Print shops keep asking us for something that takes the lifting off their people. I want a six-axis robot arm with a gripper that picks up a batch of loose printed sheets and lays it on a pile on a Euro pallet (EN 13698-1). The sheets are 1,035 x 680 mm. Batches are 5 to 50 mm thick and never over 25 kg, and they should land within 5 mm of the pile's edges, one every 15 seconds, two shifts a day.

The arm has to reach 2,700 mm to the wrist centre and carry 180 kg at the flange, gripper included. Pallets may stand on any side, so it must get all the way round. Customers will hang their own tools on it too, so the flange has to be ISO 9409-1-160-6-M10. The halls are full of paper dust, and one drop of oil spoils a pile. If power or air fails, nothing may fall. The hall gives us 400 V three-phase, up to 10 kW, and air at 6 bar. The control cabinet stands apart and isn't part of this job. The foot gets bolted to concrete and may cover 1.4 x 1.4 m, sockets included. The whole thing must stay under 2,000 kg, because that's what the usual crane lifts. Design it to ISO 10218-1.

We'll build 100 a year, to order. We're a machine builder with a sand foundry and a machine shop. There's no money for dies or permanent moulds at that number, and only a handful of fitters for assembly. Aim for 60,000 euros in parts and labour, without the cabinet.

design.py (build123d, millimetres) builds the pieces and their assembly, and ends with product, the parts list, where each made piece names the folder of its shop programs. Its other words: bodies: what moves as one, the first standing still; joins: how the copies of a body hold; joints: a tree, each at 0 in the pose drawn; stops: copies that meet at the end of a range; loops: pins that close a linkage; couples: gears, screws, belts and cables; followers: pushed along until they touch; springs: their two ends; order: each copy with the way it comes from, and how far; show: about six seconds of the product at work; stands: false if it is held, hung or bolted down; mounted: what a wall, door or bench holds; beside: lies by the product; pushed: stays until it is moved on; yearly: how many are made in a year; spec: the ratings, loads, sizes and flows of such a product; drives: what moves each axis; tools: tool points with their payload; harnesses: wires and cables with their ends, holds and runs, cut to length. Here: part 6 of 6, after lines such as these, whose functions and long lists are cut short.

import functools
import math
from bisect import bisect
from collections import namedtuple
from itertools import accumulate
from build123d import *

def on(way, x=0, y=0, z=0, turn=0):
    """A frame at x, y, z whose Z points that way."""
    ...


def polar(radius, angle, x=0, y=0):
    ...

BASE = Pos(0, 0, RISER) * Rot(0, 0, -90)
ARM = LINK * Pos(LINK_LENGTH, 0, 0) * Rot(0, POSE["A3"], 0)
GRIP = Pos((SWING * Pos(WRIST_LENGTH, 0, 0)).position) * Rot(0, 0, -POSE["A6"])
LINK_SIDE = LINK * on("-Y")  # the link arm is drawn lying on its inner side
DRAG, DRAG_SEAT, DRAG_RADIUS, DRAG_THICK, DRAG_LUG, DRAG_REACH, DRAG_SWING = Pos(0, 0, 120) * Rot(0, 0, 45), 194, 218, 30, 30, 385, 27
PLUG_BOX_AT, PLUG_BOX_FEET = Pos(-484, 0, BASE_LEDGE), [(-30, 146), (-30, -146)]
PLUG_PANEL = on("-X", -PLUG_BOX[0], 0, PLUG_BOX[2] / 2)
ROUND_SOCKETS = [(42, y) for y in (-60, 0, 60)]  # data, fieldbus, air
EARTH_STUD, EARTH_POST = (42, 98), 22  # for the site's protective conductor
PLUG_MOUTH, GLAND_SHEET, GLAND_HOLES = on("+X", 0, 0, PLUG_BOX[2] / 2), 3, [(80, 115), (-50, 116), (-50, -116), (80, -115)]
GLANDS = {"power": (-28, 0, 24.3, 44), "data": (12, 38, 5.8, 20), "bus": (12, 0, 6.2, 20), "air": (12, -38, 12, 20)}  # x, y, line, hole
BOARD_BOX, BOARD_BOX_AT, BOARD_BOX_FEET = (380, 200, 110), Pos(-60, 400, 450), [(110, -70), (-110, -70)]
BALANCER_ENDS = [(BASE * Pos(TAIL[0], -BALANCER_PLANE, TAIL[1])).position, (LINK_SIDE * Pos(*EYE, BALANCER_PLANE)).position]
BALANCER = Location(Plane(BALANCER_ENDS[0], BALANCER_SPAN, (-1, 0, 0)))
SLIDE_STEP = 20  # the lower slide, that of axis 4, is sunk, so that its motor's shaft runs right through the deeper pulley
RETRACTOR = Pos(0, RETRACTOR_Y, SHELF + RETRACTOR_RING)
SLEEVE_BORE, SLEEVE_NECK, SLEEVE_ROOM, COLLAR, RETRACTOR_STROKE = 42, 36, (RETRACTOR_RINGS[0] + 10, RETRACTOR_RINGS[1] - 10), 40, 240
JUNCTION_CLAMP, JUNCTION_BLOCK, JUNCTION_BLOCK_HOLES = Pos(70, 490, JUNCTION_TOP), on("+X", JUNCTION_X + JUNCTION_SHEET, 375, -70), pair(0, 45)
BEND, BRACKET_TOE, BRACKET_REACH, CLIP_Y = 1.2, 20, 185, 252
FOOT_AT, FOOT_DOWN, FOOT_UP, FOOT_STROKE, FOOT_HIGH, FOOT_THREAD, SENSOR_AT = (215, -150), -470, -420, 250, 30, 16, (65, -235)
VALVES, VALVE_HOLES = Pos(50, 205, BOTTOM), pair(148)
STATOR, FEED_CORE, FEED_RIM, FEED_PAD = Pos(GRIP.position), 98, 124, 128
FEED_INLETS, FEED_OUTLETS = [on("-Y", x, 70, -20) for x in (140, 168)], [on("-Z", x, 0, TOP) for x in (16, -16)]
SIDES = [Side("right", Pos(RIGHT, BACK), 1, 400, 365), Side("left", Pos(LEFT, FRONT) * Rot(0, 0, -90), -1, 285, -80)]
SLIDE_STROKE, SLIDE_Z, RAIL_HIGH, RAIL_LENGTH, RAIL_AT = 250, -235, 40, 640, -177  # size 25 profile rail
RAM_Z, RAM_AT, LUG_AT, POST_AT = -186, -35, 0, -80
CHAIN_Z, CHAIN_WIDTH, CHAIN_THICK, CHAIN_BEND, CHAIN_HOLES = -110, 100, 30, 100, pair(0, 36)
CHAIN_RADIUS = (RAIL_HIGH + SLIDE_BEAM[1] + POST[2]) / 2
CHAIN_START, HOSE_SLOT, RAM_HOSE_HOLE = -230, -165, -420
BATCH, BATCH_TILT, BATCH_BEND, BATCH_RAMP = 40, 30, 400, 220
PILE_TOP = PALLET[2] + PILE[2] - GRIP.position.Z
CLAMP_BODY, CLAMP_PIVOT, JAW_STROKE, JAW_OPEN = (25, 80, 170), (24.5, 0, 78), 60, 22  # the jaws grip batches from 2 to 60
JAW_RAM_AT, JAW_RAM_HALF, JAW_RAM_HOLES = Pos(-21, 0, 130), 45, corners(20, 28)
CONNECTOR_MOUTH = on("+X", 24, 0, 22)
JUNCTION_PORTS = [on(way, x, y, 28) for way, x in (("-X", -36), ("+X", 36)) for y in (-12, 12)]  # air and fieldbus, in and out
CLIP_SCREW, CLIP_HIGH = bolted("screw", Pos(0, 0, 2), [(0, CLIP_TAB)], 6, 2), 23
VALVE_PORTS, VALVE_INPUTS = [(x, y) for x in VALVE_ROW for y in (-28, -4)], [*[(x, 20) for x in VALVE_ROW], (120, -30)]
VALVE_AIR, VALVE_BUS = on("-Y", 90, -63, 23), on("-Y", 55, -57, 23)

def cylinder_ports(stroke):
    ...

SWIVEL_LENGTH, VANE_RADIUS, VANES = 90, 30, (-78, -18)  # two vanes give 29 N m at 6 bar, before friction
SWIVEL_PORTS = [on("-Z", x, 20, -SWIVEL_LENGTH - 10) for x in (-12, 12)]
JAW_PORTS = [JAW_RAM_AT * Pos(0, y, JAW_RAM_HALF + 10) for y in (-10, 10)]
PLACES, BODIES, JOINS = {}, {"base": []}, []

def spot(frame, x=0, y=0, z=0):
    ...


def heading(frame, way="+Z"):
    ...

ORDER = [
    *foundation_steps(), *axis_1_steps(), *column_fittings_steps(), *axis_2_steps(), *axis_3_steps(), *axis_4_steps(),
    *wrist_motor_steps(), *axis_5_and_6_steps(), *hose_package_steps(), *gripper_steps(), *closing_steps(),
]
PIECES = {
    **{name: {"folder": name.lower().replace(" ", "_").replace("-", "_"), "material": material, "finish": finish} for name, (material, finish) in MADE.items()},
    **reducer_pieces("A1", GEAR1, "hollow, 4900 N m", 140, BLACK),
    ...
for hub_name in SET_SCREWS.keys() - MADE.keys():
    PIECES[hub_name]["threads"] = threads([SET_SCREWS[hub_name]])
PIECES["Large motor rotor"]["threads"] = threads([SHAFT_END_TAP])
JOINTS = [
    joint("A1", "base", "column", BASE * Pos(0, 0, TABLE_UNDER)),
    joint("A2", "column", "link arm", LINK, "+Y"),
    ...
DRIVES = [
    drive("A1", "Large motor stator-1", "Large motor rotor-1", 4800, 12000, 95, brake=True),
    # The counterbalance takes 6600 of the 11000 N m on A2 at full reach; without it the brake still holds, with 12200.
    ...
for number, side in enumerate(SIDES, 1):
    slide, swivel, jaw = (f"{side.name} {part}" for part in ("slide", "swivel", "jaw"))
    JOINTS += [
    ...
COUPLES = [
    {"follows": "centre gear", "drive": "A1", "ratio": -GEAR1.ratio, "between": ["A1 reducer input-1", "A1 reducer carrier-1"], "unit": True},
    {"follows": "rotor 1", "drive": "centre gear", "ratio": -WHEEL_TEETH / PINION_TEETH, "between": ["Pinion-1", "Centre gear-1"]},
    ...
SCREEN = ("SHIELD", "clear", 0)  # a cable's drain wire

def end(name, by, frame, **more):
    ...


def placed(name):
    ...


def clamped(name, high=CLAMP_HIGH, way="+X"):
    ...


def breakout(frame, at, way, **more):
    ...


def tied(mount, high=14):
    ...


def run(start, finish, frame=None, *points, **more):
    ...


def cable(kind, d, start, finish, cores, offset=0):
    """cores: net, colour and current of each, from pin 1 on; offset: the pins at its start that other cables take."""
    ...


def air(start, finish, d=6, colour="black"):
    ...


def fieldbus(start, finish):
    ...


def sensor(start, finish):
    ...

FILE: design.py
def arm_harness():
    panel, junction = BASE * PLUG_BOX_AT * PLUG_PANEL, ARM * JUNCTION_BLOCK
    data, bus, inlet = (panel * on("-Z", x, y, -12) for x, y in ROUND_SOCKETS)
    ends = {
        "power": end("Motor socket-1", "heavy-duty 36", placed("Motor socket-1") * on("-Z", z=-20, turn=90), amps=40, fitted_in_place=True),
        "data": end("Data socket-1", "solder", data, pitch=3),
        "bus": end("Bus socket-1", "solder", bus, pitch=3),
        "air": end("Air inlet-1", "fitting", inlet),
        "jackets": breakout(BASE, (-35, -120, 765), "-Z", by="strip", body="column"),
        "J7": {"board": "Resolver board-1", "ref": "J7"},
        "base earth": end("Earth stud-1", "ring M6", placed("Earth stud-1") * on("+Y", z=EARTH_POST)),
        "link earth": end("Earth stud-3", "ring M6", placed("Earth stud-3") * on("+X", z=EARTH_POST)),
        "arm air": end("Junction block-1", "fitting", junction * JUNCTION_PORTS[0]),
        "arm bus": end("Junction block-1", "M12 4", junction * JUNCTION_PORTS[1]),
    }
    cables = [
        cable("2x2x0.25 screened robot cable", 5.8, "data", "J7", [("+24V", "red", 0.3), ("GND", "black", 0.3), ("RS485_A", "white", 0.1), ("RS485_B", "brown", 0.1), SCREEN]),
        fieldbus("bus", "arm bus"),
        air("air", "arm air", 12, "blue"),
    ]
    wires = [["PE", "base earth.1", "link earth.1", "4 mm2 flex green-yellow"]]
    sockets = iter(f"{size} motor connector-{n}" for size in ("Large", "Small") for n in range(1, 7))
    for k in range(1, 7):
        for name, pins, socket in zip((f"M{k}", f"R{k}"), (6, 9), sockets):
            ends[name] = end(socket, f"M23 {pins}", placed(socket) * CONNECTOR_MOUTH, keyed="by its label and length")
        ends[f"J{k}"] = {"board": "Resolver board-1", "ref": f"J{k}", "keyed": "by its label and length", "fitted_in_place": True}
        size, d, amps = (4, 12, 13) if k <= 3 else (1.5, 10, 7)
        cores = [(f"U{k}", "brown", amps), (f"V{k}", "black", amps), (f"PE{k}", "green-yellow", 0), (f"BRAKE{k}+", "red 0.5 mm2", 1), (f"BRAKE{k}-", "blue 0.5 mm2", 1), (f"W{k}", "grey", amps)]
        cables.append(cable(f"4x{size}+2x0.5 screened robot cable", d, "jackets", f"M{k}", cores, 6 * (k - 1)))
        for pin, (net, colour, current) in enumerate(cores, 6 * k - 5):
            wires.append([net, f"power.{pin}", f"jackets.{pin}", f"{0.5 if 'BRAKE' in net else size} mm2 flex 600 V {colour.split()[0]}", current])
        nets = zip(f"EXC_P EXC_N SIN{k}_HI SIN{k}_LO COS{k}_HI COS{k}_LO TEMP{k} GND".split(), "white brown green yellow grey pink red blue".split())
        cables.append(cable("4x2x0.14 screened robot cable", 5.4, f"J{k}", f"R{k}", [*[(*core, 0.05) for core in nets], SCREEN]))
    holds = {
        "base": clamped("Trunk clamp-1"), "post": clamped("Trunk clamp-2"), "back": clamped("Trunk clamp-3"), "column": clamped("Hose clamp-1"),
        **{f"ring {k}": clamped(f"Hose clamp-{k + 1}") for k in (1, 2, 3)},
        "gland": clamped("Box grommet-1", 7, "+Z"), **{name: clamped(bush, 17, "+Z") | {"after": bush} for name, bush in (("foot", "Hose bush-1"), ("head", "Elbow bush-1"))},
        "elbow": clamped("Elbow clamp-1"), "front clip": clamped("Cable clip-2", CLIP_HIGH), "rear clip": clamped("Cable clip-1", CLIP_HIGH),
        "arch": clamped("Hose clip-1", CLIP_HIGH),
        **{f"{name} gland": clamped(f"{name.capitalize()} grommet-1", 1.5 * GLAND_SHEET, "+Z") | {"after": "Air grommet-1"} for name in GLANDS},
        "link": breakout(LINK_SIDE, (200, 0, 255), "+X"), "sockets": breakout(BASE, (-372, 0, 76), "+X"), "split": breakout(BASE, (-15, -200, 590), (0, -0.45, -1)),
        "axis 1": breakout(BASE, (-72, -190, 560), (0.3, 1, 0.2)), "axis 2": breakout(BASE, (110, 72, 735), (1, -0.15, 0)),
        "board": breakout(BASE * BOARD_BOX_AT, (-80, 22, 72), (1, -0.3, 0)),
        "front": breakout(ARM, (330, 70, 100), "+Y"), "axis 3": breakout(ARM, (-20, CLIP_Y, 148), "-X"),
        "axis 5": breakout(ARM, (-478, 96, 305), "-Z"), "axis 6": breakout(ARM, (-540, 104, 140), "-Z"), "axis 4": breakout(ARM, (SLIDE_STEP - 478, 112, -45), (0, -0.4, -1)),
    }
    hose, sleeve, braid = {"cover": "conduit 48"}, {"cover": "grey braid"}, {"cover": "braid"}
    runs = [
        *[way for name in GLANDS for way in (run(name, f"{name} gland"), run(f"{name} gland", "sockets"))],
        run("base earth", "sockets", BASE, (-415, -50, 58)),
        run("sockets", "base", **braid),
        run("base", "post", BASE, (-200, 0, 60), (-110, 0, 52), (-35, 0, 85), (0, 0, 170), (0, 0, 700), **braid),
        run("post", "back", BASE, (0, 0, 960), (-18, -67, 1030), (-35, -134, 960), **braid), run("back", "jackets", **braid), run("jackets", "split", **braid),
        run("split", "axis 1", BASE, (-30, -300, 490), (-110, -320, 455), (-150, -300, 520), (-105, -240, 550), **braid),
        run("axis 1", "M1"), run("axis 1", "R1"),
        run("axis 1", "axis 2", BASE, (-62, -125, 605), (-60, -50, 670), (-45, 35, 715), (20, 80, 735), **braid),
        run("axis 2", "M2"), run("axis 2", "R2"),
        run("split", "ring 1", BASE, (20, -270, 470), (130, -300, 420), (250, -325, 370), **braid),
        run("ring 1", "ring 2", BASE, *[(*polar(426, a), 352) for a in (-12, 10, 32)], **hose),
        run("ring 2", "ring 3", BASE, (*polar(422, 78), 352), **hose),
        run("ring 3", "gland", BASE, (-160, 415, 372), **braid),
        run("gland", "board", **braid),
        *[run("board", f"J{k}") for k in range(1, 8)],
        run("split", "column", BASE, (30, -275, 480), (80, -305, 385), **braid),
        run("column", "foot", BASE, (130, -600, 420), (240, -700, 585), (350, -620, 750), **hose),
        run("foot", "link", LINK_SIDE, (105, 0, 290), **braid),
        run("link", "link earth", LINK_SIDE, (120, -45, 238), (60, -75, 218)),
        run("link", "head", LINK_SIDE, (600, 0, 280), (1000, 0, 285), (1130, 0, 303), (1195, 0, 335), **braid),
        run("head", "elbow", ARM, *[(x, y, x / 4) for x, y in (polar(205, a, 160, -590) for a in range(180, 400, 30))], cover="conduit 40"),
        run("elbow", "front", cover="ties"),
        run("front", "arm air", ARM, (300, 150, 0), (260, 200, -280), (245, 300, -370), (235, 385, -250)),
        run("front", "arm bus", ARM, (290, 140, 0), (245, 200, -220), (235, 290, -290), (230, 360, -220)),
        run("front", "front clip", ARM, (315, 200, 130), **sleeve),
        run("front clip", "axis 3", **sleeve),
        run("axis 3", "M3"), run("axis 3", "R3"),
        run("axis 3", "rear clip", **braid),
        run("rear clip", "arch", ARM, (-245, 245, 115), (-270, 190, 60), (-266, 125, 85), **braid),
        run("arch", "axis 5", ARM, (-280, 105, 300), (-345, 98, 370), (-430, 96, 372), cover="white conduit 29"),
        run("axis 5", "M5"), run("axis 5", "R5"),
        run("axis 5", "axis 6", **braid),
        run("axis 6", "M6"), run("axis 6", "R6"),
        run("axis 6", "axis 4", **braid),
        run("axis 4", "M4"), run("axis 4", "R4"),
    ]
    return {"name": "Arm", "after": "Feed-through rotor-1", "ends": ends, "holds": holds, "runs": runs, "wires": wires, "cables": cables}


def tool_harnesses():
    junction, valves = ARM * JUNCTION_BLOCK, GRIP * VALVES
    ends = {
        "air in": end("Junction block-1", "fitting", junction * JUNCTION_PORTS[2]), "bus in": end("Junction block-1", "M12 4", junction * JUNCTION_PORTS[3]),
        "air out": end("Feed-through stator-1", "fitting", STATOR * FEED_INLETS[0]), "bus out": end("Feed-through stator-1", "M12 4", STATOR * FEED_INLETS[1]),
    }
    arch, along_arm = [(-60, 490, 110), (-280, 470, 190), (-390, 330, 220), (-360, 200, 203), (-225, 174, 191)], [(150, 172, 190), (280, 172, 190), (440, 135, 175), (620, 30, 160), (800, -76, 150)]
    to_tool = [spot(ARM.inverse() * GRIP, *point) for point in ((11, -190, 300), (150, -215, 270), (300, -85, 160))]
    hose = {"cover": "conduit 45"}
    runs = [
        run("air in", "junction"), run("bus in", "junction"), run("junction", "collar", ARM, *arch, **hose),
        run("collar", "tool", ARM, *along_arm, (928, -120, 147), (1090, -140, 135), *to_tool, **hose), run("tool", "air out"), run("tool", "bus out"),
    ]
    holds = {"junction": clamped("Tool hose clamp-1"), "collar": clamped("Hose collar-1", COLLAR / 2, "+Z"), "tool": clamped("Tool hose clamp-2")}
    yield {"name": "Tool hose", "ends": ends, "holds": holds, "runs": runs, "cables": [air("air in", "air out", 12, "blue"), fieldbus("bus in", "bus out")]}
    lines = (("Gripper air", "fitting", VALVE_AIR, air("in", "out", 12, "blue")), ("Gripper bus", "M12 4", VALVE_BUS, fieldbus("in", "out")))
    for outlet, (name, by, port, line) in zip(FEED_OUTLETS, lines):
        ends = {"in": end("Feed-through rotor-1", by, GRIP * outlet), "out": end("Valve terminal-1", by, valves * port)}
        yield {"name": name, "ends": ends, "holds": {}, "runs": [run("in", "out")], "cables": [line]}


def actuator(name, valve, unit, ports, lead, d=6):
    """The ends and lines between one valve and its cylinder: two hoses and the position sensor's lead."""
    top = GRIP * VALVES * Pos(0, 0, 70)
    ends = {f"input {valve}": end("Valve terminal-1", "M8 3", top * Pos(*VALVE_INPUTS[valve], -10), keyed="by its label"), f"{name} sensor": end(unit, "lead", placed(unit) * lead)}
    for way, port, (x, y) in zip("AB", ports, VALVE_PORTS[2 * valve :]):
        ends |= {f"valve {valve}{way}": end("Valve terminal-1", "fitting", top * Pos(x, y)), f"{name} {way}": end(unit, "fitting", placed(unit) * port)}
    return ends, [sensor(f"input {valve}", f"{name} sensor"), *[air(f"valve {valve}{way}", f"{name} {way}", d) for way in "AB"]]


def air_harness(name, units, holds, runs):
    """units: for each actuator, named as the hold where its lines part, its ends and lines."""
    for fork, (ends, _) in units.items():
        runs = runs + [run("valves" if spec["on"] == "Valve terminal-1" else fork, key) for key, spec in ends.items()]
    ends = {key: spec for own, _ in units.values() for key, spec in own.items()}
    return {"name": name, "ends": ends, "holds": holds, "runs": runs, "cables": [line for _, lines in units.values() for line in lines]}


def slide_harnesses(side, number, valve, ties):
    frame, s, title = GRIP * side.frame, side.hand, side.name.capitalize()
    ram = {"cylinder": actuator("cylinder", valve, f"Slide cylinder-{number}", cylinder_ports(SLIDE_STROKE), on("+X", 13.5, 0, -SLIDE_STROKE))}
    gathers = [((10, 275, -115), (-1, 0.6, 0.1)), ((95, 285, -115), (0, 1, 0.1))] if s > 0 else [((-105, 150, -115), (-1, -0.3, 0.1)), ((-5, 110, -120), (-0.2, -1, 0.1))]
    holds = {"valves": breakout(GRIP, *gathers[0]), "cylinder": breakout(frame, (RAM_HOSE_HOLE, 0, CHAIN_Z), (0, s, 0))}
    yield air_harness(f"{title} slide", ram, holds, [run("valves", "cylinder", cover="ties")])

    units = {
        "swivel": actuator("swivel", valve + 1, f"Swivel actuator-{number}", SWIVEL_PORTS, on("-Z", 0, -15, -SWIVEL_LENGTH)),
        "jaw": actuator("jaw", valve + 2, f"Jaw cylinder-{number}", JAW_PORTS, JAW_RAM_AT * Pos(-16, 0, JAW_RAM_HALF), 4),
    }
    holds = {
        "valves": breakout(GRIP, *gathers[1]),
        "fixed": breakout(frame, (-118, s * 19, CHAIN_Z), "+X", tie=f"Energy chain-{number}"),
        "moving": breakout(frame, (POST_AT - 29, s * (2 * CHAIN_RADIUS + 11), CHAIN_Z), "+X", tie=f"Chain loop-{number}"),
        **{f"tie {k}": tied(f"Tie mount-{k}", 21 if k in ties[1:] and s < 0 else 13) for k in ties},
        "swivel": breakout(frame, (side.hanger - 105, s * 165, -330), "-Z"),
        "jaw": tied(f"Tie mount-{ties[-1] + 1}", 10),
    }
    sleeve = {"cover": "braid"}
    runs = [
        run("valves", "fixed", frame, (HOSE_SLOT - 20, -s * 12, CHAIN_Z), **sleeve),
        run("fixed", "moving", chain=True),
        run("moving", f"tie {ties[0]}", frame, (-165, s * 158, -160), (-100, s * 160, -232), **sleeve),
        run(f"tie {ties[0]}", f"tie {ties[1]}", **sleeve),
        *[run(f"tie {ties[1]}", f"tie {k}", frame, (290, -124, -200), (355, -112, -195), (400, -95, -245), (370, -78, -305), (295, -70, -305), cover="conduit 23") for k in ties[2:]],
        run(f"tie {ties[-1]}", "swivel", frame, *[(-40, -140, -285)] * (s < 0), **sleeve),
        run(f"tie {ties[-1]}", "jaw", frame, *([(-40, -140, -280), (-160, -175, -275), (-225, -140, -272)] if s < 0 else [(200, 122, -252), (228, 112, -278)]), **sleeve),
    ]
    yield air_harness(f"{title} clamp", units, holds, runs)


def box_harnesses():
    ram = {"cylinder": actuator("cylinder", 6, "Hold-down cylinder-1", cylinder_ports(FOOT_STROKE), on("+X", 13.5, 0, -FOOT_STROKE))}
    holds = {"valves": breakout(GRIP, (135, 100, -125), "-Y"), "cylinder": breakout(GRIP, (120, -60, -150), "-Y")}
    yield air_harness("Hold-down", ram, holds, [run("valves", "cylinder", cover="ties")])
    ends = {
        "input": end("Valve terminal-1", "M8 3", GRIP * VALVES * Pos(*VALVE_INPUTS[-1], 60), keyed="by its label"),
        "sensor": end("Pile sensor-1", "lead", placed("Pile sensor-1") * Pos(0, 0, 20)),
    }
    runs = [run("input", "floor", GRIP, (168, 130, -160)), run("floor", "sensor", GRIP, (80, -190, -215))]
    yield {"name": "Pile sensor", "ends": ends, "holds": {"floor": tied("Tie mount-1", 7)}, "runs": runs, "cables": [sensor("input", "sensor")]}


HARNESSES = [arm_harness(), *tool_harnesses(), *slide_harnesses(SIDES[0], 1, 3, (2, 3)), *slide_harnesses(SIDES[1], 2, 0, (5, 6, 7)), *box_harnesses()]
# The free length of each run, in the order in which its harness lists them
FREE_LENGTHS = {
    "Arm": [
        58, 112, 140, 140, 135, 130, 137, 136, 150, 52, 1110, 480, 40, 200, 685, 97, 125, 470, 170, 160, 555, 690, 342, 190, 89, 100, 110, 155, 155, 205, 200, 260, 365, 945,
        235, 225, 1110, 1230, 280, 895, 685, 275, 235, 143, 125, 155, 345, 440, 75, 120, 185, 91, 135, 210, 88, 135,
    ],
    "Tool hose": [255, 255, 1060, 1960, 195, 145],
    "Gripper air": [315],
    "Gripper bus": [265],
    "Right slide": [155, 100, 180, 150, 435, 130, 135],
    "Right clamp": [170, 640, 340, 125, 170, 155, 100, 130, 155, 91, 135, 90, 100, 190, 155, 190, 135, 170],
    "Left slide": [95, 135, 175, 115, 435, 125, 135],
    "Left clamp": [365, 640, 340, 210, 450, 420, 560, 145, 130, 110, 90, 135, 91, 150, 190, 115, 170, 140, 190],
    "Hold-down": [170, 155, 135, 115, 255, 140, 155],
    "Pile sensor": [270, 235],
}
for harness in HARNESSES:
    for way, length in zip(harness["runs"], FREE_LENGTHS[harness["name"]]):
        way["via"].insert(1, length)
product = {
    "name": "Six-axis paper palletizing robot arm with gripper",
    "yearly": 100,  # complete paper-handling robots, built to order
    "pieces": PIECES,
    "bodies": BODIES,
    "joins": JOINS,
    "joints": JOINTS,
    "loops": [{"between": ["balancer rod", "link arm"], "at": list(BALANCER_ENDS[1]), "axis": heading(BALANCER)}],
    "stops": [{"joint": "drag ring", "at": way * DRAG_SWING, "between": [buffer, "Base-1"]} for way, buffer in ((1, "Base buffer-1"), (-1, "Base buffer-2"))],
    "followers": [{"joint": "drag ring", "between": ["Drag lug-1", "Stop dog-1"], "pushed": True}],
    "springs": [{"copy": "Retractor spring-1", "from": ["forearm", spot(ARM * RETRACTOR, SLEEVE_ROOM[1])], "to": ["collar", spot(PLACES["Retractor spring"][0])]}],
    "couples": COUPLES,
    "drives": DRIVES,
    "tools": [{"on": "Tool flange-1", "at": spot(GRIP), "payload_kg": 180}],
    "harnesses": HARNESSES,
    "order": ORDER,
    "show": [
        {"move": {"A2": -14, "A3": -6, "A5": 20}, "seconds": 1},
        {"move": {"A1": 70, "A2": -24, "A3": -8, "A4": 20, "A5": 32, "A6": 60}, "seconds": 1.5},
        {"move": {"A1": 0, "A2": -14, "A3": -6, "A4": 0, "A5": 20, "A6": 0}, "seconds": 1.5},
        {"move": {"A2": 0, "A3": 0, "A5": 0}, "seconds": 1},
        {"move": {"hold-down": FOOT_DOWN - PILE_TOP - BATCH - 3.5}, "seconds": 0.5},
        {"move": {"left jaw": JAW_OPEN, "right jaw": JAW_OPEN}, "seconds": 0.5},
    ],
    "stands": False,
    "mounted": ["Floor beam-1", "Floor beam-2"],
    "beside": ["Pallet-1"],
    "spec": {"grams": 1_740_000, "volts": 400, "watts": 7300},
}
